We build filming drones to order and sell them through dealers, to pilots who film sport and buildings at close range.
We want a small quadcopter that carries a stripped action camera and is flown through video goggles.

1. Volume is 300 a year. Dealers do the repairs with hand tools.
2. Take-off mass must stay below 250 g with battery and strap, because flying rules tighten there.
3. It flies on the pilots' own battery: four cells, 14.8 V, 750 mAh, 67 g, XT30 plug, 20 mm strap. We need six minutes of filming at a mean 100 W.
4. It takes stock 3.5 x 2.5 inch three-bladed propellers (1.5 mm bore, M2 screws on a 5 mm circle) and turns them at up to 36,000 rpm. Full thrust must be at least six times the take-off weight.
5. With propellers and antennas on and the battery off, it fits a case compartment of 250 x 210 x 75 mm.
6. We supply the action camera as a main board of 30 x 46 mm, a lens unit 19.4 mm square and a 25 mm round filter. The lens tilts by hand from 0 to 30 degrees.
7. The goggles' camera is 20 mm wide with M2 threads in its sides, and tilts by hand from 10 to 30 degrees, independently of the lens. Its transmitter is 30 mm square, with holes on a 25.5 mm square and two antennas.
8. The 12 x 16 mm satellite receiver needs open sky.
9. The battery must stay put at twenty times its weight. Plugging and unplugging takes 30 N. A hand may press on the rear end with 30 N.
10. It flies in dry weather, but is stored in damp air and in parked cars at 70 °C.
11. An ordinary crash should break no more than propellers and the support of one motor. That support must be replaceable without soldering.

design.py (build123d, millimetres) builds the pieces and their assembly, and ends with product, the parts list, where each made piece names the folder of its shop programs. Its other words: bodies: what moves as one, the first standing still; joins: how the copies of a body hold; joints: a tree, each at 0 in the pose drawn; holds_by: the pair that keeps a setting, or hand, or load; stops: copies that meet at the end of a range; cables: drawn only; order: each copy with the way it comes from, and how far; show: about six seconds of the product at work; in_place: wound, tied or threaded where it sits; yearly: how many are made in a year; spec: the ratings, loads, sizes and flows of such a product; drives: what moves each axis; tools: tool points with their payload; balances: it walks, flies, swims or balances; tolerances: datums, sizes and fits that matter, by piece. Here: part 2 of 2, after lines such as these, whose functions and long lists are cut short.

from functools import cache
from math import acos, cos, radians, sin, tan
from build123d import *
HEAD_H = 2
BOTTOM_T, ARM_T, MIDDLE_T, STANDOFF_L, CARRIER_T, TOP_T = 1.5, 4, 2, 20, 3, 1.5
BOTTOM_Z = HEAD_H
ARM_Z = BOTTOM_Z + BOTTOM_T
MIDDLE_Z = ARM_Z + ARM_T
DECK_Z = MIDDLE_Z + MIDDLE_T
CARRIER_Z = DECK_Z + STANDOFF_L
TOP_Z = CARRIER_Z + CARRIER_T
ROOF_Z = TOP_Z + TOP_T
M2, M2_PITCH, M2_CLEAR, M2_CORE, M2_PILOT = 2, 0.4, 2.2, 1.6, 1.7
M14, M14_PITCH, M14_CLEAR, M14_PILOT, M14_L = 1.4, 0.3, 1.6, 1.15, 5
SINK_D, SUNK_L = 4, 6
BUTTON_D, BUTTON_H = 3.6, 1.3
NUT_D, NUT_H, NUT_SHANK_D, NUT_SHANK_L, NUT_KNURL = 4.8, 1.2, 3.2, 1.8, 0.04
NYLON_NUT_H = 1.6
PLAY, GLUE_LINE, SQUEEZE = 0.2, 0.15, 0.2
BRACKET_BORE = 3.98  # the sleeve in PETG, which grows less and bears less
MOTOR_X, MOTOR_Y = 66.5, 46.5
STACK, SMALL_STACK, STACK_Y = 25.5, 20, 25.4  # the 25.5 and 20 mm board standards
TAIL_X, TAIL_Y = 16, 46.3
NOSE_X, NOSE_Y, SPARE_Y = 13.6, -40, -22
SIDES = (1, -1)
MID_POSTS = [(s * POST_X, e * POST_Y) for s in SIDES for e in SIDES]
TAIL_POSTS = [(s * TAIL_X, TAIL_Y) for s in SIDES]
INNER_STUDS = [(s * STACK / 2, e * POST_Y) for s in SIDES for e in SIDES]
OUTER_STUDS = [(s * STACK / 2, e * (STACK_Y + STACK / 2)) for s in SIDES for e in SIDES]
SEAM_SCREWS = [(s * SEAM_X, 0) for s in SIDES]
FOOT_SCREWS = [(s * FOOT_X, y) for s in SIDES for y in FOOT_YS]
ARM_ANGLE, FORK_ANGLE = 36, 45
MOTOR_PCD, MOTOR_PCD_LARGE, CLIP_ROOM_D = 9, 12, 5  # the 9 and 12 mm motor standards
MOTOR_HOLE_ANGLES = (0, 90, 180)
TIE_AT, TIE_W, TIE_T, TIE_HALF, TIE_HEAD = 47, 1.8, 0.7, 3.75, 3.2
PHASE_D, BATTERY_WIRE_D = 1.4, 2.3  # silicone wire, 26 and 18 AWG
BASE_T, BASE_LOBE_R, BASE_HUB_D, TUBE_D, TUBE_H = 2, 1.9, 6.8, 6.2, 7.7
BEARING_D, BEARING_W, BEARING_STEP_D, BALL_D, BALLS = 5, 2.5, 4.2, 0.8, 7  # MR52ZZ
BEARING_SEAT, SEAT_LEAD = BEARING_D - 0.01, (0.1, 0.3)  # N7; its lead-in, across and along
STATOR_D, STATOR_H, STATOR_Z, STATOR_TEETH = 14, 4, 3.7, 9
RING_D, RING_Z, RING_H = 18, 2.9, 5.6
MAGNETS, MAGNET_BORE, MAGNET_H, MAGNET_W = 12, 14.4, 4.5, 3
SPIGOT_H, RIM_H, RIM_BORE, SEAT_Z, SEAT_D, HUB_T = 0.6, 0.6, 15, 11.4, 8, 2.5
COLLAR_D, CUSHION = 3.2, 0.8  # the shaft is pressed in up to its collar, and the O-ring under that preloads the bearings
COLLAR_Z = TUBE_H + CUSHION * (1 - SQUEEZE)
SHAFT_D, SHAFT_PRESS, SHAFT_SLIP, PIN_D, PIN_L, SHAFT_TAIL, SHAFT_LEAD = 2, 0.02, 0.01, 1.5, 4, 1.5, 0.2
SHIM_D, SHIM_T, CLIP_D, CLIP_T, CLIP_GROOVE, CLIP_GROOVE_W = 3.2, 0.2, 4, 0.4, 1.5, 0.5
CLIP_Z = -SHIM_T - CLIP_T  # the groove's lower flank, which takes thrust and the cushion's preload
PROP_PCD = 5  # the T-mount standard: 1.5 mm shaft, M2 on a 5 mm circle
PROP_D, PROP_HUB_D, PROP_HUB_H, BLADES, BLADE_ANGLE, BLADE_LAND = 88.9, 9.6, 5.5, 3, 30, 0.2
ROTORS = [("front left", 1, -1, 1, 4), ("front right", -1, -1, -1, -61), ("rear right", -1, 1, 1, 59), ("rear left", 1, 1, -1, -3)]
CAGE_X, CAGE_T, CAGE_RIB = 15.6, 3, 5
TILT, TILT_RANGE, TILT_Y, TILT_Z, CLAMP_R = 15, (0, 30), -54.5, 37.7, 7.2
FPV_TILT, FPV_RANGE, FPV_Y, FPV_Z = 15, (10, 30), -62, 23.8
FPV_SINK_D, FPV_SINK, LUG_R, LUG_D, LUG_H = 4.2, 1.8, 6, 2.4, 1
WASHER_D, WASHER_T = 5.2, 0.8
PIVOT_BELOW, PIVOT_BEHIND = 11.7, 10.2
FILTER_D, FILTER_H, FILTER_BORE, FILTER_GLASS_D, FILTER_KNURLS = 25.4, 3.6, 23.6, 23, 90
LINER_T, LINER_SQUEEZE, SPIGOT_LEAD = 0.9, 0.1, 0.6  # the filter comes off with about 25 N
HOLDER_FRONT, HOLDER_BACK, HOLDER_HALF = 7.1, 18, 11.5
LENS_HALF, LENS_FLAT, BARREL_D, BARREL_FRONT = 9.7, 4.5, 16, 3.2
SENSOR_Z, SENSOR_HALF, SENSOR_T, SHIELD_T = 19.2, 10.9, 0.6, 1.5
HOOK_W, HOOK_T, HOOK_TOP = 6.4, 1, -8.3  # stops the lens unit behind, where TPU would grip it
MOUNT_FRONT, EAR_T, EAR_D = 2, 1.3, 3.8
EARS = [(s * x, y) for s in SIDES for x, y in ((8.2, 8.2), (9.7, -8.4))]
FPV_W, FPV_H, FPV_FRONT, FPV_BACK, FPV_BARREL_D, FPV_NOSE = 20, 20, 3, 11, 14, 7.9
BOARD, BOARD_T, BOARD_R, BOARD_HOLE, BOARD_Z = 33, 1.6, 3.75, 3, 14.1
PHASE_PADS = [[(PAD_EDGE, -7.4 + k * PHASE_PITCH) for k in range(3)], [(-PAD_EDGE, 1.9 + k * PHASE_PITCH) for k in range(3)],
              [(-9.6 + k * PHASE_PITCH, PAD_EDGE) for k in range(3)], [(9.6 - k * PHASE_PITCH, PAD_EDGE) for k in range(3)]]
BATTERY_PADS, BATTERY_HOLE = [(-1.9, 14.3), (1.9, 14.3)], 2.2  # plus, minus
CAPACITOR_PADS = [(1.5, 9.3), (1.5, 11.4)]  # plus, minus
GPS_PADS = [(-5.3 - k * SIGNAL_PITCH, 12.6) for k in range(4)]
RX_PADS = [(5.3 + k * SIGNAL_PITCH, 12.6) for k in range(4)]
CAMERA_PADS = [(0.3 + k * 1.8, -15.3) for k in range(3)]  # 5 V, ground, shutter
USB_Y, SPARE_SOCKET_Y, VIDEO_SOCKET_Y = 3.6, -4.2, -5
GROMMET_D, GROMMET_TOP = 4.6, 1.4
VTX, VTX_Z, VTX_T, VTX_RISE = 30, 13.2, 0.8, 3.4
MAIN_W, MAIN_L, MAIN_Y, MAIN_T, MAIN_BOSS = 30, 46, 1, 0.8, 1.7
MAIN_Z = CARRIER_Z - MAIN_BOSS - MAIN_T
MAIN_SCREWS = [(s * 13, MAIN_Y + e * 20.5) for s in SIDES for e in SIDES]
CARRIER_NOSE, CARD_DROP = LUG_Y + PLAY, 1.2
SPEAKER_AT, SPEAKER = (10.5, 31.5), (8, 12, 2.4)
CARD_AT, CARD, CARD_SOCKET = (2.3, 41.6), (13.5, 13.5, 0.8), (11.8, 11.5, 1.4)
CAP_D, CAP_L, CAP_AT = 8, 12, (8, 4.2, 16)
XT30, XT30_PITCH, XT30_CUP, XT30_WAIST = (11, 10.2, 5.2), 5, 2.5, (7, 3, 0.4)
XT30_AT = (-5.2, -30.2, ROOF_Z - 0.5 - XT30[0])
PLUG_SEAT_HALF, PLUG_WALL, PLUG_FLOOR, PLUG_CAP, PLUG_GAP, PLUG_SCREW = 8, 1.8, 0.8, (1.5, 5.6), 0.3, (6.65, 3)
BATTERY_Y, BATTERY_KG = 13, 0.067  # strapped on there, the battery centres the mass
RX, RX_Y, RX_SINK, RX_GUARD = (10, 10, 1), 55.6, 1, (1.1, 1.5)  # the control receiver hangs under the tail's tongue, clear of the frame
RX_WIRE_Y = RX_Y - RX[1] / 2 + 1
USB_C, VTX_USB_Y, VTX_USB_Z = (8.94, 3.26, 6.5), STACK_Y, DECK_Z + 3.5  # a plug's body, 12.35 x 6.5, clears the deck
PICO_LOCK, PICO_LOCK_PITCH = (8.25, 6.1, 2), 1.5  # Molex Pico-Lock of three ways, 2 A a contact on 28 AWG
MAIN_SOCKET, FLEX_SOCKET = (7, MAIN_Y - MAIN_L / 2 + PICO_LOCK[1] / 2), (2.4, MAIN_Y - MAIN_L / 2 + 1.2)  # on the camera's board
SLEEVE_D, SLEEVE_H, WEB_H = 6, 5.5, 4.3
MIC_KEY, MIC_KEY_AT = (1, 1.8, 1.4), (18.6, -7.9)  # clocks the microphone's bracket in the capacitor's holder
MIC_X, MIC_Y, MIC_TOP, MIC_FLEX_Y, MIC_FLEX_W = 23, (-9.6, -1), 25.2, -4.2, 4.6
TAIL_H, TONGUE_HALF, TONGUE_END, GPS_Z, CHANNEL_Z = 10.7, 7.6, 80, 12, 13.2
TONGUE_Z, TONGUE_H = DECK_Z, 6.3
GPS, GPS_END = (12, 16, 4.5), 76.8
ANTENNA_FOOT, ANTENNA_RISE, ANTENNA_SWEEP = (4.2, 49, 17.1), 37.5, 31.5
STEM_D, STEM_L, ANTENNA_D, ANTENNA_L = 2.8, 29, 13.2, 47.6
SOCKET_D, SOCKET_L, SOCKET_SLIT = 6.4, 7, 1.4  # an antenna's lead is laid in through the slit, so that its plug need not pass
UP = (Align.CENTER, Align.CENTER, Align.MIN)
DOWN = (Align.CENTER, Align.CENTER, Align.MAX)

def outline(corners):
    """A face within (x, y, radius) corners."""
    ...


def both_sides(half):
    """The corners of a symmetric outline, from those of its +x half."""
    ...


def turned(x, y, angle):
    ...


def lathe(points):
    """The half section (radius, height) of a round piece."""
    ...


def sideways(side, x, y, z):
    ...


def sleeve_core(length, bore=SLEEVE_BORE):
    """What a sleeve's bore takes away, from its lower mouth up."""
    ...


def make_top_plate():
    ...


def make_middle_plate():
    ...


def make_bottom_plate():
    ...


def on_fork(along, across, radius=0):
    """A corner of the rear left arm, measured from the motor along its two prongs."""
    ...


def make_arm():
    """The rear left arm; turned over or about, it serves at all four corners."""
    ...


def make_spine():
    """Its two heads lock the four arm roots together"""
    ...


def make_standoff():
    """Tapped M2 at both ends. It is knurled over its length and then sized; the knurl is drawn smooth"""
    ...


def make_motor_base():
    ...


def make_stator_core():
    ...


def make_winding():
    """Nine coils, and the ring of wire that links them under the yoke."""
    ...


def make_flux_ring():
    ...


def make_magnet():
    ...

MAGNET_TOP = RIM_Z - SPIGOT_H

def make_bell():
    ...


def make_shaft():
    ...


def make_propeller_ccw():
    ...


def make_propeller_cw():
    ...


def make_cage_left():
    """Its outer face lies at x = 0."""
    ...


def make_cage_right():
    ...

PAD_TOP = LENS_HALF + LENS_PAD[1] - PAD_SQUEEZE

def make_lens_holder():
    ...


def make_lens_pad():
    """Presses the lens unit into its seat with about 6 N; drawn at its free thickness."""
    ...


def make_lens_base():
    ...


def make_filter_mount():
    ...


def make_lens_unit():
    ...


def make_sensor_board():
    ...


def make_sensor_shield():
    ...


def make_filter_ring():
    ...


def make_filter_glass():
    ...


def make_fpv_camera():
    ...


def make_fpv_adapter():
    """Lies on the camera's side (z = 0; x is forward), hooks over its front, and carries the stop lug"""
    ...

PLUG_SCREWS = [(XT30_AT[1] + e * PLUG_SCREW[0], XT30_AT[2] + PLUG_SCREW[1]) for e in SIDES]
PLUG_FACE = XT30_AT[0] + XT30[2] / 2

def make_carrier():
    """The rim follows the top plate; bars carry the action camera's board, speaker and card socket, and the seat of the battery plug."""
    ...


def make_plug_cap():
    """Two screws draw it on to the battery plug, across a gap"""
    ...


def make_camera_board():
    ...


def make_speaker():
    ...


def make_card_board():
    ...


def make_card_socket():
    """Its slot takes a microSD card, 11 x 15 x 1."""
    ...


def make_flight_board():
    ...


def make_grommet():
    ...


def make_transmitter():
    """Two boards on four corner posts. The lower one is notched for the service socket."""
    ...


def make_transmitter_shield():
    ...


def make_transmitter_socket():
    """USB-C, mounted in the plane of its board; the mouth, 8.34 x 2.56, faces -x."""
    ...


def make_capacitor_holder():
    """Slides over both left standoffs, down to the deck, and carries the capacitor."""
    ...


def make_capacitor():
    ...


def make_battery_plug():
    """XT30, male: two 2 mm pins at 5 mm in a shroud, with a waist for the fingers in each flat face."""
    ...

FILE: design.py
def make_microphone_bracket():
    """Its sleeve stands on that of the capacitor's holder."""
    (x, y), top = MID_POSTS[1], MIC_TOP - DECK_Z
    key_y, key_z = (MIC_KEY_AT[1] - MIC_KEY[1] / 2, MIC_KEY_AT[1] + MIC_KEY[1] / 2), WEB_H - MIC_KEY[2]
    with BuildPart() as bracket:
        with Locations((x, y, SLEEVE_H)):
            Cylinder(SLEEVE_D / 2, top - SLEEVE_H, align=UP)
        with BuildSketch(Plane.YZ.offset(MIC_X)):
            add(outline([(y + 0.6, top, 0), (y + 0.6, SLEEVE_H, 0), (MIC_Y[0] + 0.8, SLEEVE_H, 0), (MIC_Y[0] + 0.8, 0.2, 0.5), (MIC_Y[1], 0.2, 0.5), (MIC_Y[1], top, 0)]))
        extrude(amount=1.1)
        with BuildSketch(Plane.YZ.offset(MIC_KEY_AT[0])):
            add(outline([(y + 1, top, 0), (y + 1, SLEEVE_H, 0), (key_y[0], SLEEVE_H, 0), (key_y[0], key_z, 0.4), (key_y[1], key_z, 0.4), (key_y[1], top, 0)]))
        extrude(amount=MIC_KEY[0] / 2, both=True)
        with Locations((x, y, SLEEVE_H)):
            add(sleeve_core(top - SLEEVE_H, BRACKET_BORE), mode=Mode.SUBTRACT)
    return bracket.part


def make_microphone():
    """The microphone on its flex, which curls round the carrier's rim."""
    top, t = TOP_Z - 0.2, 0.2
    bend = [(MIC_X, MIC_TOP - 6, 0), (MIC_X, MIC_TOP + 0.3, 0), (MIC_X + 0.9, MIC_TOP + 2.5, 3), (MIC_X - 0.2, top, 1.4), (17, top, 0),
            (17, top - t, 0), (MIC_X - 0.2 - t * 0.8, top - t, 1.2), (MIC_X + 0.9 - t, MIC_TOP + 2.5, 2.8), (MIC_X - t, MIC_TOP + 0.3, 0), (MIC_X - t, MIC_TOP - 6, 0)]
    with BuildPart() as microphone:
        with BuildSketch(Plane.XZ):
            add(outline(bend))
        extrude(amount=MIC_FLEX_W / 2, both=True)
        with Locations((MIC_X - t - 0.5, 0, MIC_TOP - 3.6)):
            Box(1, 2.8, 3.6)
    return microphone.part


def make_receiver():
    with BuildPart() as receiver:
        Box(*RX, align=UP)
        with Locations((0, 3, RX[2])):  # the ceramic antenna
            Box(3, 3, 3.6, align=UP)
        with Locations((0, -1, RX[2])):
            Box(4, 4, 0.9, align=UP)
    return receiver.part


# ======== Tail
def antenna_plane(side):
    x, y = turned(cos(radians(ANTENNA_RISE)), 0, ANTENNA_SWEEP)
    return Plane(origin=(side * ANTENNA_FOOT[0], *ANTENNA_FOOT[1:]), x_dir=(-side * y, x, 0), z_dir=(side * x, y, sin(radians(ANTENNA_RISE))))


def make_tail_mount():
    """Slides over both rear standoffs, down to the deck."""
    channel, (guard, drop) = 2 * ANTENNA_FOOT[0] - 1, RX_GUARD
    with BuildPart() as mount:
        with BuildSketch(Plane.XY.offset(DECK_Z)):
            with Locations(TAIL_POSTS):
                Circle(SLEEVE_D / 2)
            add(outline(both_sides([(9, 47, 6), (TAIL_X, TAIL_Y - 1, 0), (TAIL_X + 0.6, TAIL_Y + 2.9, 0), (9, 51, 6)])))
        extrude(amount=TAIL_H)
        with BuildSketch(Plane.XY.offset(TONGUE_Z)):
            add(outline(both_sides([(6, 48.2, 0), (11, 49.4, 0), (11, 50.4, 0), (TONGUE_HALF, 51.4, 2.5), (TONGUE_HALF, TONGUE_END - 0.8, 1), (0, TONGUE_END + 0.4, 30)])))
        extrude(amount=TONGUE_H)
        with Locations((0, RX_Y, TONGUE_Z)):  # the control receiver's pocket, in a rim that guards it
            Box(RX[0] + 2 * (PLAY + guard), RX[1] + 2 * (PLAY + guard), drop, align=DOWN)
        with Locations((0, RX_Y, TONGUE_Z + RX_SINK)):
            Box(RX[0] + 2 * PLAY, RX[1] + 2 * PLAY, RX_SINK + drop, align=DOWN, mode=Mode.SUBTRACT)
        with Locations((0, RX_WIRE_Y, CHANNEL_Z)):
            Box(4, 1.6, TONGUE_H, align=DOWN, mode=Mode.SUBTRACT)
        with Locations([antenna_plane(s) for s in SIDES]):
            Cylinder(SOCKET_D / 2, SOCKET_L, align=UP)
            Cylinder(STEM_D / 2 + GLUE_LINE, 2 * SOCKET_L, align=UP, mode=Mode.SUBTRACT)
            Cylinder(0.9, 3, align=DOWN, mode=Mode.SUBTRACT)
        for s in SIDES:
            with Locations(antenna_plane(s).location * Location((0, 0, -3), 90 - 90 * s)):
                Box(SOCKET_D, SOCKET_SLIT, SOCKET_L + 4, align=(Align.MIN, Align.CENTER, Align.MIN), mode=Mode.SUBTRACT)
        with Locations((0, ANTENNA_FOOT[1], CHANNEL_Z)):  # the way for the aerial leads and the receivers' wires
            Box(channel, 10, TAIL_H, align=UP, mode=Mode.SUBTRACT)
        with Locations((0, GPS_END + PLAY, GPS_Z)):
            Box(GPS[0] + 2 * PLAY, GPS[1] + 2 * PLAY, TONGUE_H, align=(Align.CENTER, Align.MAX, Align.MIN), mode=Mode.SUBTRACT)
        with Locations((0, GPS_END, CHANNEL_Z)):
            Box(channel, GPS_END - TAIL_Y, TONGUE_H, align=(Align.CENTER, Align.MAX, Align.MIN), mode=Mode.SUBTRACT)
        with Locations([(x, y, DECK_Z) for x, y in TAIL_POSTS]):
            add(sleeve_core(TAIL_H), mode=Mode.SUBTRACT)
    return mount.part


def make_antenna():
    r, neck = ANTENNA_D / 2, STEM_L + 2.6
    with BuildPart() as antenna:
        revolve(lathe([(0, 0), (STEM_D / 2, 0), (STEM_D / 2, STEM_L), (2.1, STEM_L + 0.3), (2.5, neck), (r - 1.4, neck + 1), (r - 0.2, neck + 2.2), (r, neck + 4.6), (r - 0.15, neck + 4.8), (r, neck + 5),
                       (r - 0.2, ANTENNA_L - 0.7), (r - 0.9, ANTENNA_L), (0, ANTENNA_L)]))
        with Locations((0, 0, ANTENNA_L)), PolarLocations(r, 4, 45):
            Cylinder(0.8, 8, align=DOWN, mode=Mode.SUBTRACT)
    return antenna.part


def make_gps():
    """Its board, with the patch antenna and its soldered feed pin over the rear end."""
    with BuildPart() as gps:
        Box(GPS[0], GPS[1], 2, align=(Align.CENTER, Align.MAX, Align.MIN))
        with BuildSketch():
            with Locations((0, -GPS[0] / 2)):
                RectangleRounded(GPS[0], GPS[0], 1)
        extrude(amount=GPS[2])
        chamfer(gps.edges().group_by(Axis.Z)[-1], 0.3)
        with Locations((0, -GPS[0] / 2 - 0.6, GPS[2])):
            Cone(1.3, 0.8, 0.4, align=UP)
    return gps.part


def make_gps_plug():
    with BuildPart() as plug:
        Box(8, 4, 2, align=UP)
    return plug.part


# ======== Small bought parts
def tube(outside, inside, height):
    with BuildPart() as part:
        Cylinder(outside / 2, height, align=UP)
        Hole(inside / 2)
    return part.part


def screw(head, d, length, key):
    """A head of that half section over a shank, with a hexagon socket."""
    with BuildPart() as part:
        revolve(lathe([*head, (d / 2, 0.2 - length), (d / 2 - 0.2, -length), (0, -length)]))
        with BuildSketch(Plane.XY.offset(head[0][1])):
            RegularPolygon(key / 2, 6, major_radius=False)
        extrude(amount=-0.9, mode=Mode.SUBTRACT)
    return part.part


def make_cap_screw(length):
    return screw([(0, HEAD_H), (1.75, HEAD_H), (1.9, HEAD_H - 0.2), (1.9, 0), (M2 / 2, 0)], M2, length, 1.5)


def make_button_screw(length):
    return screw([(0, BUTTON_H), (1, BUTTON_H), (1.5, 0.9), (BUTTON_D / 2, 0.35), (BUTTON_D / 2, 0), (M2 / 2, 0)], M2, length, 1.3)


def make_sunk_screw():
    return screw([(0, 0), (SINK_D / 2, 0), (M2 / 2, (M2 - SINK_D) / 2)], M2, SUNK_L, 1.3)


def make_kit_screw():
    with BuildPart() as part:
        revolve(lathe([(0, 0.8), (0.9, 0.8), (1.25, 0.5), (1.25, 0), (M14 / 2, 0), (M14 / 2, -M14_L), (0, -M14_L)]))
        with Locations((0, 0, 0.8)), PolarLocations(0, 2, angular_range=180):
            Box(1.4, 0.35, 0.5, align=DOWN, mode=Mode.SUBTRACT)
    return part.part


def make_press_nut():
    knurl = (NUT_SHANK_D + NUT_KNURL) / 2  # the knurl is drawn smooth
    with BuildPart() as nut:
        revolve(lathe([(M2 / 2, -NUT_SHANK_L), (knurl, -NUT_SHANK_L), (knurl, 0), (NUT_D / 2, 0), (NUT_D / 2, NUT_H - 0.4), (NUT_D / 2 - 0.4, NUT_H), (M2 / 2, NUT_H)]))
    return nut.part


def make_stack_nut():
    with BuildPart() as nut:
        with BuildSketch():
            RegularPolygon(2, 6, major_radius=False)
            Circle(M2 / 2, mode=Mode.SUBTRACT)
        extrude(amount=NYLON_NUT_H)
    return nut.part


BALL_CIRCLE = (BEARING_D + SHAFT_D) / 2


def make_outer_ring():
    with BuildPart() as ring:
        Cylinder(BEARING_D / 2, BEARING_W, align=UP)
        Hole(BALL_CIRCLE / 2 + BALL_D / 4)
        with Locations((0, 0, BEARING_W / 2)):
            Torus(BALL_CIRCLE / 2, BALL_D / 2 + 0.02, mode=Mode.SUBTRACT)
    return ring.part


def make_inner_ring():
    """With its balls."""
    with BuildPart() as ring:
        Cylinder(BALL_CIRCLE / 2 - BALL_D / 4, BEARING_W, align=UP)
        Hole(SHAFT_D / 2)
        with Locations((0, 0, BEARING_W / 2)), PolarLocations(BALL_CIRCLE / 2, BALLS, 10):
            Sphere(BALL_D / 2)
    return ring.part


def make_clip():
    with BuildPart() as clip:
        with BuildSketch():
            Circle(CLIP_D / 2)
            Circle(CLIP_GROOVE / 2, mode=Mode.SUBTRACT)
            Rectangle(CLIP_D, 1.28, align=(Align.MIN, Align.CENTER), mode=Mode.SUBTRACT)
        extrude(amount=CLIP_T)
    return clip.part


def o_ring(bore, cord):
    with BuildPart() as ring:
        Torus((bore + cord) / 2, cord / 2)
    return ring.part


def make_cable_tie():
    """Round the arm and its three wires; x runs along the arm, z = 0 is the arm's top."""
    loop = lambda more: outline(both_sides([(1.5 * PHASE_D + 0.3 + more / 2, PHASE_D + 0.1 + more, 0.6 + more), (TIE_HALF + more, more / 2, 0.1 + more), (TIE_HALF + more, -ARM_T - more, more)]))
    with BuildPart() as tie:
        with BuildSketch(Plane.YZ):
            add(loop(TIE_T))
            add(loop(0), mode=Mode.SUBTRACT)
        extrude(amount=TIE_W / 2, both=True)
        with Locations((0, TIE_HALF + 0.2, 0)):
            Box(TIE_HEAD, TIE_HEAD - 0.4, TIE_HEAD - 0.4, align=(Align.CENTER, Align.MIN, Align.CENTER))
            Box(TIE_W, TIE_HEAD + 1, TIE_T, align=(Align.CENTER, Align.MIN, Align.CENTER))
    return tie.part


def make_lead_sleeve():
    with BuildPart() as sleeve:
        with BuildSketch(Plane.YZ):
            with Locations((0, PHASE_D / 2 + 0.3)):
                SlotOverall(3 * PHASE_D + 0.8, PHASE_D + 0.6)
                SlotOverall(3 * PHASE_D + 0.2, PHASE_D, mode=Mode.SUBTRACT)
        extrude(amount=-9)
    return sleeve.part


# ======== Places
FLIP = Location((0, 0, 0), (180, 0, 0))
ARM_WAYS = [s * e * ARM_ANGLE + (0 if s > 0 else 180) for _, s, e, _, _ in ROTORS]  # from the body out to each motor
MOTORS = [Location((s * MOTOR_X, e * MOTOR_Y, MIDDLE_Z), way) for (_, s, e, _, _), way in zip(ROTORS, ARM_WAYS)]
BASES = [place * Location((0, 0, 0), FORK_ANGLE) for place in MOTORS]
BELLS = [Location((s * MOTOR_X, e * MOTOR_Y, MIDDLE_Z), blade + sense * BLADE_ANGLE) for _, s, e, sense, blade in ROTORS]
PROPS = [Location((s * MOTOR_X, e * MOTOR_Y, MIDDLE_Z + SEAT_Z), blade) for _, s, e, _, blade in ROTORS]
MOTOR_SCREWS = [(s * x, e * y) for _, s, e, _, _ in ROTORS for x, y, _ in (on_fork(*turned(MOTOR_PCD / 2, 0, a)) for a in MOTOR_HOLE_ANGLES)]
BEARING_ZS = (0, TUBE_H - BEARING_W)
LENS = Location((0, TILT_Y, TILT_Z), (90 - TILT, 0, 0)) * Location((0, PIVOT_BELOW, PIVOT_BEHIND))
FPV = Location((0, FPV_Y, FPV_Z), (90 - FPV_TILT, 0, 0))
FRONT_STUDS = [(x, y) for x, y in INNER_STUDS + OUTER_STUDS if y < 0]
REAR_STUDS = [(x, y) for x, y in INNER_STUDS + OUTER_STUDS if y > 0]
VTX_TOP = VTX_Z + VTX_RISE + VTX_T
CARD_Z = CARRIER_Z - CARD_DROP - CARD_SOCKET[2]


def at(points, z):
    return [Location((x, y, z)) for x, y in points]


def lifted(place, z):
    return place * Location((0, 0, z))


if __name__ == "__main__":
    arm, standoff, base, core, winding = make_arm(), make_standoff(), make_motor_base(), make_stator_core(), make_winding()
    ring, magnet, bell, shaft, clip, cushion = make_flux_ring(), make_magnet(), make_bell(), make_shaft(), make_clip(), o_ring(SHAFT_D, CUSHION)
    outer_ring, inner_ring = make_outer_ring(), make_inner_ring()
    shim, washer, spacer = tube(SHIM_D, SHAFT_D + 0.05, SHIM_T), tube(WASHER_D, M2_CLEAR, WASHER_T), tube(4, M2_CLEAR, VTX_Z - DECK_Z - NUT_H)
    ccw, cw, tie, sleeve, antenna, adapter = make_propeller_ccw(), make_propeller_cw(), make_cable_tie(), make_lead_sleeve(), make_antenna(), make_fpv_adapter()
    cap = {length: make_cap_screw(length) for length in (6, 8, 12, 18)}
    button = {length: make_button_screw(length) for length in (6, 8)}
    sunk, kit_screw, press_nut, stack_nut, grommet = make_sunk_screw(), make_kit_screw(), make_press_nut(), make_stack_nut(), make_grommet()
    assembly = Compound(children=[
        Location((0, 0, MIDDLE_Z)) * make_middle_plate(),  # Middle plate-1
        Location((0, 0, BOTTOM_Z)) * make_bottom_plate(),  # Bottom plate-1
        Location((0, 0, TOP_Z)) * make_top_plate(),  # Top plate-1
        Location((0, 0, ARM_Z)) * make_spine(),  # Spine-1
        *[Location((0, 0, ARM_Z + ARM_T / 2), turn) * arm for turn in ((180, 0, 0), (0, 0, 180), (0, 180, 0), (0, 0, 0))],  # Arm
        *[place * standoff for place in at(MID_POSTS + TAIL_POSTS, DECK_Z)],  # Standoff
        *[place * press_nut for place in at(INNER_STUDS + OUTER_STUDS + SEAM_SCREWS, DECK_Z)],  # Press nut
        *[place * FLIP * cap[8] for place in at(SEAM_SCREWS, BOTTOM_Z)],  # Arm screw, thread lock
        *[place * FLIP * cap[12] for place in at(MID_POSTS, BOTTOM_Z)],  # Frame screw, thread lock
        *[place * FLIP * cap[18] for place in at(INNER_STUDS, BOTTOM_Z)],  # Long stack screw, thread lock
        *[place * FLIP * cap[12] for place in at(OUTER_STUDS, MIDDLE_Z)],  # Stack screw, thread lock
        *[place * FLIP * cap[6] for place in at(TAIL_POSTS, MIDDLE_Z)],  # Tail screw, thread lock
        *[place * sunk for place in at(MID_POSTS + TAIL_POSTS, ROOF_Z)],  # Top screw, locking patch
        *[place * base for place in BASES],  # Motor base
        *[lifted(place, STATOR_Z) * core for place in MOTORS],  # Stator core
        *[lifted(place, STATOR_Z) * winding for place in MOTORS],  # Stator winding
        *[lifted(place, z) * outer_ring for place in MOTORS for z in BEARING_ZS],  # Bearing outer ring
        *[lifted(place, z) * inner_ring for place in MOTORS for z in BEARING_ZS],  # Bearing inner ring
        *[place * bell for place in BELLS],  # Bell
        *[lifted(place, RING_Z) * ring for place in BELLS],  # Flux ring
        *[place * Location((0, 0, MAGNET_TOP - MAGNET_H), 360 * k / MAGNETS) * magnet for place in BELLS for k in range(0, MAGNETS, 2)],  # Rotor magnet north
        *[place * Location((0, 0, MAGNET_TOP - MAGNET_H), 360 * k / MAGNETS) * magnet for place in BELLS for k in range(1, MAGNETS, 2)],  # Rotor magnet south
        *[place * shaft for place in BELLS],  # Motor shaft
        *[lifted(place, (TUBE_H + COLLAR_Z) / 2) * cushion for place in BELLS],  # Cushion O-ring
        *[lifted(place, -SHIM_T) * shim for place in BELLS],  # Shim washer
        *[lifted(place, CLIP_Z) * clip for place in BELLS],  # E-clip
        *[place * FLIP * cap[6] for place in at(MOTOR_SCREWS, ARM_Z)],  # Motor screw, thread lock
        *[place * ccw for place in PROPS[::2]],  # Propeller CCW
        *[place * cw for place in PROPS[1::2]],  # Propeller CW
        *[place * Location((s * PROP_PCD / 2, 0, SEAT_Z + PROP_HUB_H)) * cap[8] for place in BELLS for s in SIDES],  # Propeller screw, locking patch
        *[place * Location((-TIE_AT, 0, 0), 90 - 90 * rotor[1]) * tie for place, rotor in zip(MOTORS, ROTORS)],  # Cable tie
        *[place * Location((-8, 0, 0)) * sleeve for place in MOTORS],  # Lead sleeve
        Location((CAGE_X, 0, 0)) * make_cage_left(),  # Cage side left-1
        Location((-CAGE_X, 0, 0)) * make_cage_right(),  # Cage side right-1
        *[place * button[6] for place in at([(s * NOSE_X, NOSE_Y) for s in SIDES], ROOF_Z) + [place * FLIP for place in at(FOOT_SCREWS, MIDDLE_Z)]],  # Cage screw
        LENS * make_lens_base(),  # Lens base-1
        LENS * make_lens_holder(),  # Lens holder-1
        LENS * Location((0, PAD_TOP, -HOLDER_FRONT - PLAY)) * make_lens_pad(),  # Lens pad-1
        LENS * make_lens_unit(),  # Lens unit-1
        lifted(LENS, -SENSOR_Z) * make_sensor_board(),  # Sensor board-1
        lifted(LENS, -SENSOR_Z - SENSOR_T) * make_sensor_shield(),  # Sensor shield-1
        LENS * make_filter_mount(),  # Filter mount-1
        LENS * make_filter_ring(),  # Filter ring-1
        lifted(LENS, -FILTER_H) * tube(FILTER_BORE, FILTER_BORE - 2 * LINER_T, FILTER_H - MOUNT_FRONT),  # Filter liner-1
        LENS * make_filter_glass(),  # Filter glass-1
        *[LENS * place * kit_screw for place in at(EARS, EAR_T - HOLDER_FRONT)],  # Mount screw
        *[sideways(s, CAGE_X, TILT_Y, TILT_Z) * button[8] for s in SIDES],  # Pivot screw
        *[sideways(s, CAGE_X + WASHER_T, TILT_Y + CLAMP_R, TILT_Z) * button[8] for s in SIDES],  # Clamp screw
        *[sideways(s, CAGE_X, TILT_Y + CLAMP_R, TILT_Z) * washer for s in SIDES],  # Clamp washer
        FPV * make_fpv_camera(),  # FPV camera-1
        *[FPV * Plane((s * FPV_W / 2, 0, 0), (0, 0, 1), (s, 0, 0)).location * adapter for s in SIDES],  # FPV adapter
        *[sideways(s, CAGE_X - FPV_SINK, FPV_Y, FPV_Z) * button[6] for s in SIDES],  # FPV screw, locking patch
        Location((0, -STACK_Y, BOARD_Z)) * make_flight_board(),  # Flight board-1
        *[place * grommet for place in at(FRONT_STUDS, BOARD_Z)],  # Grommet
        *[place * spacer for place in at(REAR_STUDS, DECK_Z + NUT_H)],  # Spacer
        *[place * stack_nut for place in at(FRONT_STUDS, BOARD_Z + BOARD_T + GROMMET_TOP) + at(REAR_STUDS, VTX_TOP)],  # Stack nut
        Location((0, STACK_Y, VTX_Z)) * make_transmitter(),  # Video transmitter-1
        Location((0, STACK_Y + 8.5, VTX_TOP)) * make_transmitter_shield(),  # Transmitter shield-1
        Location((-VTX / 2, VTX_USB_Y, VTX_USB_Z)) * make_transmitter_socket(),  # Transmitter socket-1
        Location((0, 0, CARRIER_Z)) * make_carrier(),  # Board carrier-1
        Location((0, 0, MAIN_Z)) * make_camera_board(),  # Camera main board-1
        *[place * FLIP * kit_screw for place in at(MAIN_SCREWS, MAIN_Z)],  # Board screw
        Location((*SPEAKER_AT, TOP_Z - 1.6)) * make_speaker(),  # Speaker-1
        Location((*CARD_AT, CARD_Z)) * make_card_board(),  # Card extender-1
        Location((*CARD_AT, CARD_Z)) * make_card_socket(),  # Card socket-1
        Location((0, 0, DECK_Z)) * make_capacitor_holder(),  # Capacitor holder-1
        sideways(1, *CAP_AT) * make_capacitor(),  # Capacitor-1
        Location(XT30_AT) * make_battery_plug(),  # Battery plug-1
        Location() * make_plug_cap(),  # Plug cap-1
        *[sideways(1, PLUG_FACE + PLUG_CAP[0], y, z) * kit_screw for y, z in PLUG_SCREWS],  # Plug screw
        Location((0, 0, DECK_Z)) * make_microphone_bracket(),  # Microphone bracket-1
        Location((0, MIC_FLEX_Y, 0)) * make_microphone(),  # Microphone-1
        Location((0, RX_Y, TONGUE_Z + RX_SINK), (0, 180, 0)) * make_receiver(),  # Control receiver-1
        Location() * make_tail_mount(),  # Tail mount-1
        *[antenna_plane(s).location * antenna for s in SIDES],  # Antenna
        Location((0, GPS_END, GPS_Z)) * make_gps(),  # Satellite receiver-1
        Location((0, GPS_END - 14, GPS_Z + 2)) * make_gps_plug(),  # Satellite receiver socket-1
    ])


# ======== Wiring
def cable(d, colour, points, bodies=None):
    """A wire through those points, on the frame unless other bodies are named for its first points."""
    points = [Vector(p) for p in points]
    ways = [((points[min(k + 1, len(points) - 1)] - p).normalized() if k + 1 < len(points) else Vector()) + ((p - points[k - 1]).normalized() if k else Vector()) for k, p in enumerate(points)]
    owners = [*(bodies or []), *["frame"] * len(points)]
    return {"d": d, "finish": colour, "through": [[owner, [round(v, 2) for v in p], [round(v, 2) for v in way.normalized()]] for owner, p, way in zip(owners, points, ways)]}


def on_pad(pad, d):
    return pad[0], pad[1] - STACK_Y, BOARD_Z + BOARD_T + d / 2


def seen(place, *point):
    return tuple((place * Location(point)).position)

def phase_wire(rotor, k):
    """From its pad, round the standoff and along the arm into the stator; k counts the wires."""
    _, side, end, _, _ = ROTORS[rotor]
    start, lane = on_pad(PHASE_PADS[rotor][k], PHASE_D), side * end * (1 - k) * (PHASE_D + 0.02)
    x, y, z = start
    bay = [[(x + 1.8, y - 0.5, z + 0.1), (19.8 - 0.5 * k, y - 0.6, 15.2 - 0.7 * k), (22.4 - 1.5 * k, -27.6 + 0.9 * k, 12.6 - 0.3 * k), (24.2 - 1.5 * k, -22.6 + 0.9 * k, 10.9),
            (24.6 - k, -19.2 + 1.2 * k, 10.3 + 0.1 * k)],
           [(x - 1.8, y, z + 0.1), (-19, y + 0.2, 15.6), (-22, -20.4 + 1.7 * k, 12.4)],
           [(x, y + 1.8, z + 0.1), (x - 1, -4.5, 16), (-14.6 + 1.1 * k, 3, 13.4 + 1.1 * k), (-17.1, 10.5, 11.4 + 1.5 * k), (-18.6 + 0.4 * k, 15.8 + 1.1 * k, 10.8 + 1.2 * k), (-23.6 + 0.7 * k, 16.4 + 1.3 * k, 10.9)],
           [(x, y + 1.8, z + 0.3), (9 - 1.6 * k, -4.5, 18.6), (6.2 - 1.5 * k, 2, 19.6), (6.4 - 1.3 * k, 8.6 + 0.6 * k, 20.4), (11.6 - 0.6 * k, 13.6 + 1.4 * k, 21.4), (17 - 0.2 * k, 15.8 + 1.4 * k, 18.6),
            (20 - 0.4 * k, 16.8 + 1.4 * k, 13), (23.6 - 0.7 * k, 16.6 + 1.3 * k, 10.9)]][rotor]
    lane *= 1 if rotor < 2 else -1
    low = PHASE_D / 2 + 0.05
    run = [seen(MOTORS[rotor], -along, lane, height) for along, height in ((TIE_AT + 3, low + 0.8), (TIE_AT + 1, low), (TIE_AT - 2, low), (32, low), (18, low + 0.25), (10, low + 0.25), (7.6, low + 0.25), (5.3, 2.3))]
    return cable(PHASE_D, "black rubber", [start, *bay, *run])


def video_wire(k, colour):
    """From the socket under the flight board, along the right side, to the transmitter."""
    y, z, x, rise = VIDEO_SOCKET_Y - STACK_Y + k - 2.5, BOARD_Z - 1.5, 0.75 * (k % 3), 0.8 * (k // 3)
    return cable(0.7, colour, [(-BOARD / 2 + 0.6, y, z), (-17.6, y + 0.4, z - 0.3), (-19.3 + x, y + 3, 10.6 + rise), (-18 + x, -21, 10.8 + rise), (-17.9 + x, -12, 11.6 + rise),
                               (-15.2 + x, -4.6, 11.2 + rise), (-10 + x, 1.5, 11.6 + rise), (-9 + 0.9 * k, 7.4, 16.4), (-9 + 0.9 * k, STACK_Y - VTX / 2, VTX_Z + VTX_RISE + 0.4)])


def gps_wire(k, colour):
    x, y, z = on_pad(GPS_PADS[k], 0.6)
    lane = 1.2 - 0.8 * k
    return cable(0.6, colour, [(x, y, z), (x, y + 1.5, 18.6), (x + 1, -4, 21.4), (lane - 5, 14, 21.2), (lane - 2, 36, 21), (lane, 46, 19.4), (lane, 55, 15.4), (lane, GPS_END - GPS[1], GPS_Z + 3)])


def receiver_wire(k, colour):
    x, y, z = on_pad(RX_PADS[k], 0.6)
    lane = 0.8 * k - 1.2
    return cable(0.6, colour, [(x, y, z), (x, y + 1.5, 18.6), (x - 1, -4, 22), (lane + 3.6, 9, 23), (lane + 2.6, 24, 21.6), (lane + 1.6, 36, 21), (lane, 44.6, 18.4), (lane, RX_WIRE_Y - 1.4, 15),
                               (lane, RX_WIRE_Y, CHANNEL_Z - 0.4), (lane, RX_WIRE_Y, TONGUE_Z + RX_SINK)])


def battery_wire(k, colour):
    """Red (k = 0) goes to the cup at the plug's square end, which is plus; black to the rounded end. Both cups are sleeved."""
    x, y, z = on_pad(BATTERY_PADS[k], BATTERY_WIRE_D)
    cup = (XT30_AT[0], XT30_AT[1] + XT30_PITCH * (0.5 - k), XT30_AT[2] - XT30_CUP + 0.3)
    way = [[(-3.4, -19, 21.4), (cup[0], -24, cup[2])], [(0.4, -19, 21.6), (-0.8, -27.4, 20.6), (-2.2, -31.2, cup[2])]][k]
    return cable(BATTERY_WIRE_D, colour, [(x, y, z), (x - 0.3, y - 2.6, 20.2), *way, cup])


def capacitor_wire(k, colour):
    x, y, z = on_pad(CAPACITOR_PADS[k], 0.9)
    leg = CAP_AT[1] + 1.75 - 3.5 * k
    return cable(0.9, colour, [(x, y, z), (x + 1.4, y + 2, 18.2 - 0.6 * k), (2.9 + k, -7, 18.2 - 0.9 * k), (3.2 + k, leg - 3.6, 16.8), (5.6, leg - 0.4, 16), (CAP_AT[0], leg, CAP_AT[2])])


def camera_wire(k, colour):
    """To the plug under the camera's board, in a loop that lets the deck be lifted and unplugged."""
    x, y, z = on_pad(CAMERA_PADS[k], 0.8)
    way, level, loop = MAIN_SOCKET[0] + (k - 1) * PICO_LOCK_PITCH, MAIN_Z - PICO_LOCK[2] / 2, 0.9 * k
    return cable(0.8, colour, [(x, y, z), (x + 0.6, y - 0.6, 19.6), (6 + k, -40.6 - 0.4 * k, 23.4), (10.4 + 0.7 * k, -36 - 0.5 * k, 23.6), (11.4 + loop, -28, 22.4), (11 + loop, -17, 21.4 - 0.2 * k),
                               (8 + 0.3 * k, -14.6 + loop, 22), (5.6 - loop, -19, 22.6), (5.4 - loop, -26, 22.8 - loop), (way - 0.6, -28.4 - 1.2 * k, 24.4 - 0.4 * k), (way, -26, level), (way, MAIN_SOCKET[1] - PICO_LOCK[1] / 2, level)])


def aerial_lead(side):
    foot = antenna_plane(side)
    return cable(1.1, "black rubber", [tuple(foot.origin), tuple(foot.origin - foot.z_dir * 2.4), (side * 1.9, 45, 15), (side * 3.6, 41.8, 15.2), (side * 5.4, STACK_Y + 9.5, 15.3)])


# Rails and what they feed:
#   Battery (not drawn), 14.8 V (16.8 V full), 7 A mean, 30 A in a climb and up to 54 A for a second at full throttle: XT30 plug (30 A lasting), 18 AWG leads, J1 of the flight board.
# The 470 uF capacitor and a suppressor diode lie across J1: the board measures current and voltage, and warns the pilot.
#   Motors: each has a gate driver and three 30 V half bridges of 4 milliohm on the flight board, and three 26 AWG wires from J11 to J14. Back-EMF is the only sensor.
#   The bridges make 1.4 W at 6 A a motor and 9 W at the peak of 15 A. Like the transmitter, they shed their heat into the propellers' wash, through the open sides.
#   7 V, 12 mA regulator: the four gate drivers.
#   Video transmitter: battery voltage, 0.6 A, a serial port and SBUS on the six wires from socket J3. It feeds the FPV camera by a coaxial bundle, and each antenna by its lead.
#   5 V, 3 A converter on the flight board: camera main board (1.4 A and the shutter line, from J7 to a 2 A plug), satellite receiver (J5) and control receiver (J6), these two with a serial port each.
#   3.3 V, 0.5 A regulator: the five processors, gyro, barometer and log memory.
#   The camera main board feeds its lens unit, microphone and card extender by flexes, and its speaker by two wires.
#   There is no stop button: a radio switch disarms the motors, and pulling the plug isolates them.
RED, BLACK, WHITE, YELLOW, FLEX = "red rubber", "black rubber", "white rubber", "yellow rubber", "#c8803c plastic"
CABLES = [
    *[phase_wire(rotor, k) for rotor in range(4) for k in range(3)],
    *[wire(k, colour) for wire in (battery_wire, capacitor_wire) for k, colour in enumerate((RED, BLACK))],
    *[camera_wire(k, colour) for k, colour in enumerate((RED, BLACK, WHITE))],
    *[video_wire(k, colour) for k, colour in enumerate((RED, BLACK, WHITE, "grey rubber", "brown rubber", YELLOW))],
    *[wire(k, colour) for wire in (gps_wire, receiver_wire) for k, colour in enumerate((RED, BLACK, WHITE, YELLOW))],
    *[aerial_lead(side) for side in SIDES],
    # The camera's coaxial bundle, with a bow under the main board as slack for the tilt; then the flexes, each drawn as a round wire of its thickness
    cable(1.8, BLACK, [seen(FPV, 0, 0, -FPV_BACK), seen(FPV, 0.2, 0, -FPV_BACK - 3), (1.6, -38, 23), (1.8, -24, 24), (-0.6, -17.6, 24.4), (-7.6, -12.6, 24.2), (-11.6, -6, 24), (-8.6, 0.6, 24), (-3, 4, 23.2), (-0.9, 8.6, 19.9),
                       (-0.6, STACK_Y - 12.5, VTX_TOP + 1)], ["fpv camera"] * 2),
    cable(0.3, FLEX, [seen(LENS, HOOK_W - 0.8, 0.2 - LENS_HALF, -SENSOR_Z - 0.3), seen(LENS, HOOK_W - 0.8, -13.4, -SENSOR_Z - 0.6), (5.2, -44.6, 29.4), (4.4, -41, 26), (3.4, -35, 26.4), (FLEX_SOCKET[0], -29.6, 30.2),
                      (FLEX_SOCKET[0], -25, 28.5), (FLEX_SOCKET[0], MAIN_Y - MAIN_L / 2, MAIN_Z + MAIN_T + 0.4)], ["recording camera"] * 2),
    cable(0.3, FLEX, [(CARD_AT[0], CARD_AT[1] - CARD[1] / 2, CARD_Z - 0.4), (CARD_AT[0] - 1, 29, 26.6), (0, MAIN_Y + MAIN_L / 2, MAIN_Z + MAIN_T / 2)]),
    cable(0.2, FLEX, [(17, MIC_FLEX_Y, TOP_Z - 0.3), (15.7, MIC_FLEX_Y, TOP_Z - 1.8), (14.6, MIC_FLEX_Y, MAIN_Z + MAIN_T)]),
    *[cable(0.5, colour, [(8 + k, SPEAKER_AT[1] - SPEAKER[1] / 2, 29.4), (8 + k, 24.6, 29.2), (8 + k, 23, MAIN_Z + MAIN_T + 0.2)]) for k, colour in enumerate((RED, BLACK))],
]


# ======== The product
def copies(name, *numbers):
    return [f"{name}-{n}" for n in numbers]


def share(name, rotor, count):
    """The copies of a piece that belong to one rotor."""
    return copies(name, *range(rotor * count + 1, rotor * count + count + 1))


def every(name, count):
    return share(name, 0, count)


def magnets(rotor):
    return [name for pole in POLES for name in share(f"Rotor magnet {pole}", rotor, MAGNETS // 2)]


def propeller(rotor):
    return f"Propeller {('CCW', 'CW')[rotor % 2]}-{rotor // 2 + 1}"


def put(names, way=None, travel=None):
    names = [names] if isinstance(names, str) else names
    return {"put": names, "from": [round(v, 4) for v in way], "travel": travel} if way else {"put": names}


def made(folder, material, finish, **more):
    return {"folder": folder, "material": material, "finish": finish, **more}


def bought(name, finish, material, grams, **more):
    return {"bought": name, "finish": finish, "material": material, "grams": grams, **more}


def thread(male, start, end, d=M2, pitch=M2_PITCH):
    return {"male": male, "d": d, "pitch": pitch, "from": list(start), "to": list(end)}


def light_screw(length):
    """The socket cap screws are titanium: in steel the aircraft would pass 250 g."""
    return {"bought": f"titanium socket cap screw M2 x {length}", "finish": "#55585c anodised", "material": "titanium grade 2", "threads": [thread(True, (0, 0, 0), (0, 0, -length))]}


def former(name, length, finish="stainless steel", d=M2, pitch=M2_PITCH):
    """A plain machine screw. It forms its thread in a printed pilot hole, which also locks it."""
    return {"bought": name, "finish": finish, "material": "stainless steel 304", "threads": [thread(True, (0, 0, 0), (0, 0, -length), d, -pitch)]}


def motor_steps(r):
    """Each finished rotor is balanced to G6.3 with putty between its magnets; the steps leave this out"""
    n, up, down = r + 1, (0, 0, 1), (0, 0, -1)
    lower, upper = ([f"Bearing {ring} ring-{2 * r + k}" for ring in ("outer", "inner")] for k in (1, 2))
    return [
        {"group": f"rotor {n}", "steps": [put(f"Bell-{n}"), put(f"Motor shaft-{n}", down, 10), put(f"Flux ring-{n}", down, 14), put(magnets(r), down, 14), put(f"Cushion O-ring-{n}", down, 14)]},
        {"group": f"motor {n}", "steps": [put(f"Motor base-{n}"), put(lower, down, 5), put(upper, up, 5), put([f"Stator core-{n}", f"Stator winding-{n}"], up, 8), put(f"@rotor {n}", up, 14),
                                          put(f"Shim washer-{n}", down, 4), put(f"E-clip-{n}", -BELLS[r].x_axis.direction, 12)]},
        put(f"@motor {n}", up, 10), put(share("Motor screw, thread lock", r, len(MOTOR_HOLE_ANGLES)), down, 10)]


POLES = ("north", "south")
ABOVE, BELOW, LEFT, RIGHT = (0, 0, 1), (0, 0, -1), (1, 0, 0), (-1, 0, 0)
AHEAD = LENS.z_axis.direction
CARBON = "phenolic laminate"
STIFF = "PETG"
TOUGH = "PA12"
WEAVE, PRINTED, DARK, SMOKE = "#3c3e42 plastic", "#2b2d32 plastic", "#17181b plastic", "#60646a clear"
STATOR, BEARING, LENS_UNIT = "wound stator 1404, 9 teeth, 3800 rpm/V, 14.8 V 15 A", "ball bearing MR52ZZ, 2 x 5 x 2.5", "action camera lens and sensor unit"
ROUND_ND, TRANSMITTER, GNSS = "ND4 filter, round, 25 mm", "digital video transmitter, caseless, 7 to 26 V 10 W", "satellite receiver 12 x 16, 5 V"

product = {
    "name": "Sub-250 g FPV quadcopter drone",
    "yearly": 300,
    "pieces": {
        "Top plate": made("top_plate", CARBON, WEAVE),
        "Middle plate": made("middle_plate", CARBON, WEAVE),
        "Bottom plate": made("bottom_plate", CARBON, WEAVE),
        "Arm": made("arm", CARBON, "#2f3034 plastic"),
        "Spine": made("spine", CARBON, WEAVE),
        "Standoff": made("standoff", "aluminium 6061-T6", "#26272b anodised"),
        "Motor base": made("motor_base", "aluminium 7075-T6", "#55585c anodised"),
        "Bell": made("bell", "aluminium 7075-T6", "#c22f3c anodised"),
        "Flux ring": made("flux_ring", "free-cutting steel 11SMnPb30", "blackened steel"),
        "Motor shaft": made("motor_shaft", "hardened shaft steel", "steel"),
        "Cage side left": made("cage_left", STIFF, PRINTED),
        "Cage side right": made("cage_right", STIFF, PRINTED),
        "Board carrier": made("carrier", TOUGH, PRINTED),
        "Plug cap": made("plug_cap", TOUGH, DARK),
        "Filter mount": made("filter_mount", STIFF, DARK),
        "Microphone bracket": made("microphone_bracket", STIFF, PRINTED),
        "Lens holder": made("lens_holder", TOUGH, PRINTED),
        "Lens base": made("lens_base", TOUGH, PRINTED),
        "FPV adapter": made("fpv_adapter", TOUGH, DARK),
        "Tail mount": made("tail_mount", TOUGH, PRINTED),
        "Capacitor holder": made("capacitor_holder", TOUGH, DARK),
        "Flight board": made("flight_board", "FR4", "white plastic"),
        **{f"Propeller {hand}": {"bought": f"propeller 3.5 x 2.5 inch, three blades, T-mount, {hand}", "finish": SMOKE, "material": "PC"} for hand in ("CCW", "CW")},
        "Stator core": bought(STATOR, "#4d5a52 paint", "electrical steel M270-35A", 2.2),
        "Stator winding": bought(STATOR, "copper", "copper", 1.3),
        **{f"Rotor magnet {pole}": bought(f"arc magnet N52H 3 x 4.5 x 1, {pole} pole inside", "nickel", "neodymium", 0.1) for pole in POLES},
        "Bearing outer ring": bought(BEARING, "steel", "bearing steel 100Cr6", 0.12),
        "Bearing inner ring": bought(BEARING, "steel", "bearing steel 100Cr6", 0.08),
        "Cushion O-ring": {"bought": "ORING 2x0.8"},
        "Shim washer": bought("shim washer 2 x 3.2 x 0.2", "brass", "brass C260", 0.01),  # or 0.1 or 0.3 thick, as each motor's end float asks
        "E-clip": {"bought": "DIN6799 1.5"},
        "Lead sleeve": bought("heat-shrink sleeve 4 mm", BLACK, "rubber", 0.05),
        "Cable tie": bought("cable tie 1.8 mm", DARK, "PA6", 0.07, flexible=True),
        "Press nut": bought("knurled press nut M2", "blackened steel", "steel", 0.2, threads=[thread(False, (0, 0, NUT_H), (0, 0, -NUT_SHANK_L))]),
        "Stack nut": bought("nylon nut M2", DARK, "PA6", 0.02, threads=[thread(False, (0, 0, 0), (0, 0, NYLON_NUT_H))]),
        "Spacer": bought("nylon spacer 4 x 2.2 x 2.5", DARK, "PA6", 0.03),
        "Grommet": bought("silicone grommet M2", "#8e929a rubber", "silicone", 0.08),
        "Clamp washer": bought("washer 2.2 x 5.2 x 0.8", "blackened steel", "steel", 0.1),
        "Arm screw, thread lock": light_screw(8),
        "Frame screw, thread lock": light_screw(12),
        "Long stack screw, thread lock": light_screw(18),
        "Stack screw, thread lock": light_screw(12),
        "Tail screw, thread lock": light_screw(6),
        "Motor screw, thread lock": light_screw(6),
        # A nylon patch, since liquid thread lock cracks PC and PETG
        "Propeller screw, locking patch": {**light_screw(8), "finish": "titanium"},
        "Top screw, locking patch": {"bought": "countersunk socket screw M2 x 6, 4 mm head", "finish": "stainless steel", "material": "stainless steel 304", "threads": [thread(True, (0, 0, -1), (0, 0, -SUNK_L))]},
        "FPV screw, locking patch": {"bought": "button head socket screw M2 x 6", "finish": "blackened steel", "material": "steel", "threads": [thread(True, (0, 0, 0), (0, 0, -6))]},
        "Cage screw": former("button head socket screw M2 x 6", 6),
        "Pivot screw": former("button head socket screw M2 x 8", 8),
        "Clamp screw": former("button head socket screw M2 x 8", 8),
        "Mount screw": former("cross-head screw M1.4 x 5", M14_L, "blackened steel", M14, M14_PITCH),
        "Board screw": former("cross-head screw M1.4 x 5", M14_L, "blackened steel", M14, M14_PITCH),
        "Plug screw": former("cross-head screw M1.4 x 5", M14_L, "blackened steel", M14, M14_PITCH),
        "Lens unit": bought(LENS_UNIT, "#0d0d12 plastic", "PC", 11.5),
        "Sensor board": bought(LENS_UNIT, FLEX, "FR4", 0.8),
        "Sensor shield": bought(LENS_UNIT, "stainless steel", "nickel silver", 1.2),
        "Filter ring": bought(ROUND_ND, "#26272b paint", "aluminium 6061-T6", 0.8),
        "Filter liner": bought(ROUND_ND, BLACK, "silicone", 0.1),
        "Lens pad": bought("self-adhesive silicone foam pad 7 x 5.5 x 1.5", BLACK, "foam", 0.03),
        "Filter glass": bought(ROUND_ND, "#1b1722 clear", "glass", 1),
        "FPV camera": bought("digital FPV camera 20 mm, 155 degrees", DARK, "PC", 8.3, threads=[thread(False, (s * FPV_W / 2, 0, 0), (s * (FPV_W / 2 - 3.2), 0, 0)) for s in SIDES]),
        "Video transmitter": bought(TRANSMITTER, "#101216 plastic", "FR4", 10),
        "Transmitter shield": bought(TRANSMITTER, "stainless steel", "nickel silver", 0.8),
        "Transmitter socket": bought(TRANSMITTER, "stainless steel", "stainless steel 304", 0.3),
        "Antenna": bought("5.8 GHz antenna on a coaxial stem", "#34343b plastic", "ABS", 2.4),
        "Camera main board": bought("action camera main board, 5 V 7 W", "#14261e plastic", "FR4", 12.5),
        "Speaker": bought("speaker 8 x 12, 8 ohm 0.5 W", DARK, "ABS", 0.6),
        "Microphone": bought("microphone on its flex", "#e0a064 plastic", "PET", 0.2, flexible=True),
        "Card extender": bought("microSD card extender", "#4b2a6b plastic", "FR4", 0.35),
        "Card socket": bought("microSD card extender", "stainless steel", "stainless steel 304", 0.3),
        "Capacitor": bought("electrolytic capacitor 470 uF 25 V, 8 x 12", "aluminium", "aluminium 1050-H14", 1.1),
        "Battery plug": bought("XT30 battery plug, male, 30 A", DARK, "PA6", 0.9),
        "Control receiver": bought("2.4 GHz control receiver with ceramic antenna, 5 V", "#1d3a2a plastic", "FR4", 0.5),
        "Satellite receiver": bought(GNSS, "#5c4a44 plastic", "FR4", 2),
        "Satellite receiver socket": bought(GNSS, "white plastic", "PA6", 0.2),
    },
    "bodies": {
        "frame": ["Middle plate-1"],
        **{f"{name} rotor": [*(f"{piece}-{r + 1}" for piece in ("Bell", "Flux ring", "Motor shaft", "Cushion O-ring", "Shim washer", "E-clip")), *magnets(r),
                             *share("Bearing inner ring", r, 2), propeller(r), *share("Propeller screw, locking patch", r, 2)] for r, (name, *_) in enumerate(ROTORS)},
        "recording camera": ["Lens base-1", "Lens holder-1", "Lens pad-1", "Lens unit-1", "Sensor board-1", "Sensor shield-1", "Filter mount-1", "Filter ring-1", "Filter liner-1", "Filter glass-1",
                             *every("Mount screw", 4), *every("Pivot screw", 2), *every("Clamp screw", 2), *every("Clamp washer", 2)],
        "fpv camera": ["FPV camera-1", *every("FPV adapter", 2), *every("FPV screw, locking patch", 2)],
    },
    "joins": [
        *[[nut, "Middle plate-1", "press"] for nut in every("Press nut", 10)],
        *[join for r in range(4) for join in (
            [f"Stator core-{r + 1}", f"Motor base-{r + 1}", "glue"], [f"Flux ring-{r + 1}", f"Bell-{r + 1}", "glue"], [f"Motor shaft-{r + 1}", f"Bell-{r + 1}", "press"],
            [f"E-clip-{r + 1}", f"Motor shaft-{r + 1}", "snap"], [f"Cable tie-{r + 1}", f"Arm-{r + 1}", "tie"],
            *[[ring, f"Motor base-{r + 1}", "press"] for ring in share("Bearing outer ring", r, 2)], *[[magnet, f"Flux ring-{r + 1}", "glue"] for magnet in magnets(r)])],
        ["Lens pad-1", "Lens holder-1", "glue"], ["Battery plug-1", "Plug cap-1", "clamp"],
        ["Filter liner-1", "Filter mount-1", "press"],  # the filter pushes on and pulls off by hand, held by squeezed rubber
        *[["Tail mount-1", post, "press"] for post in copies("Standoff", 5, 6)], *[["Capacitor holder-1", post, "press"] for post in copies("Standoff", 1, 2)],
        ["Microphone bracket-1", "Standoff-2", "press"], ["Microphone-1", "Microphone bracket-1", "glue"],
        ["Speaker-1", "Board carrier-1", "glue"], ["Card socket-1", "Board carrier-1", "glue"],
        # These come joined in their bought units
        ["Card socket-1", "Card extender-1", "solder"], ["Sensor board-1", "Lens unit-1", "glue"], ["Sensor shield-1", "Sensor board-1", "solder"], ["Filter liner-1", "Filter ring-1", "glue"],
        # Peelable elastic glue, where TPU would grip by itself
        *[[antenna, "Tail mount-1", "glue"] for antenna in every("Antenna", 2)], ["Satellite receiver-1", "Tail mount-1", "glue"],
        ["Capacitor-1", "Capacitor holder-1", "glue"], ["Control receiver-1", "Tail mount-1", "glue"],
    ],
    "joints": [
        *[{"name": f"{name} rotor", "type": "hinge", "on": "frame", "moves": f"{name} rotor", "at": [s * MOTOR_X, e * MOTOR_Y, MIDDLE_Z + STATOR_Z], "axis": [0, 0, sense]} for name, s, e, sense, _ in ROTORS],
        # Each camera is set with its side screws slackened. Drawn tight, they clamp it to both cage sides; only the left pair is named
        {"name": "recording camera tilt", "type": "hinge", "on": "frame", "moves": "recording camera", "at": [0, TILT_Y, TILT_Z], "axis": [-1, 0, 0], "range": [a - TILT for a in TILT_RANGE],
         "holds_by": ["Lens base-1", "Cage side left-1"]},
        {"name": "fpv camera tilt", "type": "hinge", "on": "frame", "moves": "fpv camera", "at": [0, FPV_Y, FPV_Z], "axis": [-1, 0, 0], "range": [a - FPV_TILT for a in FPV_RANGE],
         "holds_by": ["FPV adapter-1", "Cage side left-1"]},
    ],
    "stops": [*[{"joint": "recording camera tilt", "at": a - TILT, "between": ["Clamp screw-1", "Cage side left-1"]} for a in TILT_RANGE],
              *[{"joint": "fpv camera tilt", "at": a - FPV_TILT, "between": ["FPV adapter-1", "Cage side left-1"]} for a in FPV_RANGE]],
    # 2.5 mN m an ampere: 6 A lasting, 15 A at peak. The propeller takes 0.004 N m in hover at 13,000 rpm, and 0.032 N m for 4.8 N at 36,000 rpm
    "drives": [{"joint": f"{name} rotor", "by": [f"Stator core-{r + 1}", f"Flux ring-{r + 1}"], "rated": 0.015, "peak": 0.038, "speed": 216000} for r, (name, *_) in enumerate(ROTORS)],
    "tools": [{"on": "Top plate-1", "at": [0, BATTERY_Y, ROOF_Z], "payload_kg": BATTERY_KG}],
    "balances": True,
    "tolerances": {"Motor base": {"features": [{"at": [BEARING_SEAT / 2, 0, z + BEARING_W / 2], "size": "JS7"} for z in BEARING_ZS]}},  # the seats are 5 N7
    "cables": CABLES,
    # Wires are soldered and plugged as their ends come in, and all before the top plate; the steps leave this out
    "order": [
        put("Middle plate-1"), put(every("Press nut", 10), ABOVE, 6), put("Spine-1", BELOW, 6), *[put(name, BELOW, 8) for name in every("Arm", 4)], put("Bottom plate-1", BELOW, 6),
        put(every("Arm screw, thread lock", 2), BELOW, 12), put(every("Long stack screw, thread lock", 4) + every("Stack screw, thread lock", 4), BELOW, 22),
        put(every("Standoff", 6), ABOVE, 14), put(every("Frame screw, thread lock", 4) + every("Tail screw, thread lock", 2), BELOW, 15),
        *[step for r in range(4) for step in motor_steps(r)], {"put": every("Lead sleeve", 4), "in_place": "threaded"},
        {"group": "flight stack", "steps": [put("Flight board-1"), put(every("Grommet", 4), BELOW, 6)]}, put("@flight stack", ABOVE, 22),
        put(every("Spacer", 4), ABOVE, 22), put(["Video transmitter-1", "Transmitter shield-1", "Transmitter socket-1"], ABOVE, 22), put(every("Stack nut", 8), ABOVE, 15),
        {"group": "supply", "steps": [put("Capacitor holder-1"), put("Capacitor-1", LEFT, 14)]}, put("@supply", ABOVE, 24), put("Microphone bracket-1", ABOVE, 22),
        {"group": "tail", "steps": [put("Tail mount-1"), put("Control receiver-1", BELOW, 8), put(["Satellite receiver-1", "Satellite receiver socket-1"], ABOVE, 8), *[put(f"Antenna-{k + 1}", antenna_plane(s).z_dir, 12) for k, s in enumerate(SIDES)]]},
        put("@tail", ABOVE, 22),
        {"group": "lens", "steps": [put("Lens holder-1"), put("Lens pad-1", AHEAD, 8), put(["Lens unit-1", "Sensor board-1", "Sensor shield-1"], -AHEAD, 20)]},
        {"group": "recording head", "steps": [put("Lens base-1"), put("@lens", LENS.y_axis.direction, 12), put("Filter mount-1", AHEAD, 8), put(every("Mount screw", 4), AHEAD, 12),
                                              put(["Filter ring-1", "Filter liner-1", "Filter glass-1"], AHEAD, 6)]},
        {"group": "fpv head", "steps": [put("FPV camera-1"), put("FPV adapter-1", LEFT, 5), put("FPV adapter-2", RIGHT, 5)]},
        {"group": "nose", "steps": [put("Cage side left-1"), put("@recording head", RIGHT, 8), put("Pivot screw-1", LEFT, 10), put("Clamp washer-1", LEFT, 4), put("Clamp screw-1", LEFT, 10),
                                    put("@fpv head", RIGHT, 30), put("FPV screw, locking patch-1", LEFT, 10), put("Cage side right-1", RIGHT, 8), put("Pivot screw-2", RIGHT, 10), put("Clamp washer-2", RIGHT, 4),
                                    put("Clamp screw-2", RIGHT, 10), put("FPV screw, locking patch-2", RIGHT, 10)]},
        put("@nose", (0, -1, 0), 30), put(copies("Cage screw", 3, 4, 5, 6), BELOW, 10),
        {"group": "camera deck", "steps": [put("Board carrier-1"), put("Speaker-1", BELOW, 6), put(["Card extender-1", "Card socket-1"], (0, 1, 0), 16), put("Camera main board-1", BELOW, 6),
                                           put(every("Board screw", 4), BELOW, 8)]},
        # The battery plug hangs on its short leads, so the deck comes down round it, and it is clamped afterwards through the open left side
        put("@camera deck", ABOVE, 12), put("Battery plug-1", LEFT, 8), put("Plug cap-1", LEFT, 6), put(every("Plug screw", 2), LEFT, 8),
        {"put": ["Microphone-1"], "in_place": "threaded"},  # its flex is fed in behind the bracket and bent round the rim
        {"put": ["Top plate-1"], "path": [[0, 0, 1.2], [0, 10, 0], [0, 0, 35]]}, put(every("Top screw, locking patch", 6) + copies("Cage screw", 1, 2), ABOVE, 12),
        {"put": every("Cable tie", 4), "in_place": "tied"},
        put([propeller(r) for r in range(4)], ABOVE, 8), put(every("Propeller screw, locking patch", 8), ABOVE, 10),
    ],
    "show": [
        {"move": {"recording camera tilt": TILT_RANGE[0] - TILT}, "seconds": 0.6},
        {"move": {"recording camera tilt": TILT_RANGE[1] - TILT}, "seconds": 0.8},
        {"move": {"fpv camera tilt": 10}, "seconds": 0.6},
        {"move": {f"{name} rotor": 360 for name, *_ in ROTORS}, "seconds": 1.2},
        {"move": {f"{name} rotor": 2520 for name, *_ in ROTORS}, "seconds": 3, "steady": True},
    ],
    "spec": {"grams": 180, "volts": 14.8, "watts": 100, "run_hours": 0.1, "rpm": 36000,
             # Full thrust on an arm, the battery at twenty times its weight, pushing and pulling the battery's plug, and a hand on the tail
             "loads": [{"on": "Motor base-1", "newtons": 4.8, "way": ABOVE, "at": [MOTOR_X, -MOTOR_Y, MIDDLE_Z]}, {"on": "Top plate-1", "newtons": 13, "way": BELOW, "at": [0, BATTERY_Y, ROOF_Z]},
                       *[{"on": "Battery plug-1", "newtons": 30, "way": way, "at": XT30_AT} for way in (BELOW, ABOVE)],
                       {"on": "Tail mount-1", "newtons": 30, "way": BELOW, "at": [0, GPS_END + 1, TONGUE_Z + TONGUE_H]}]},
}
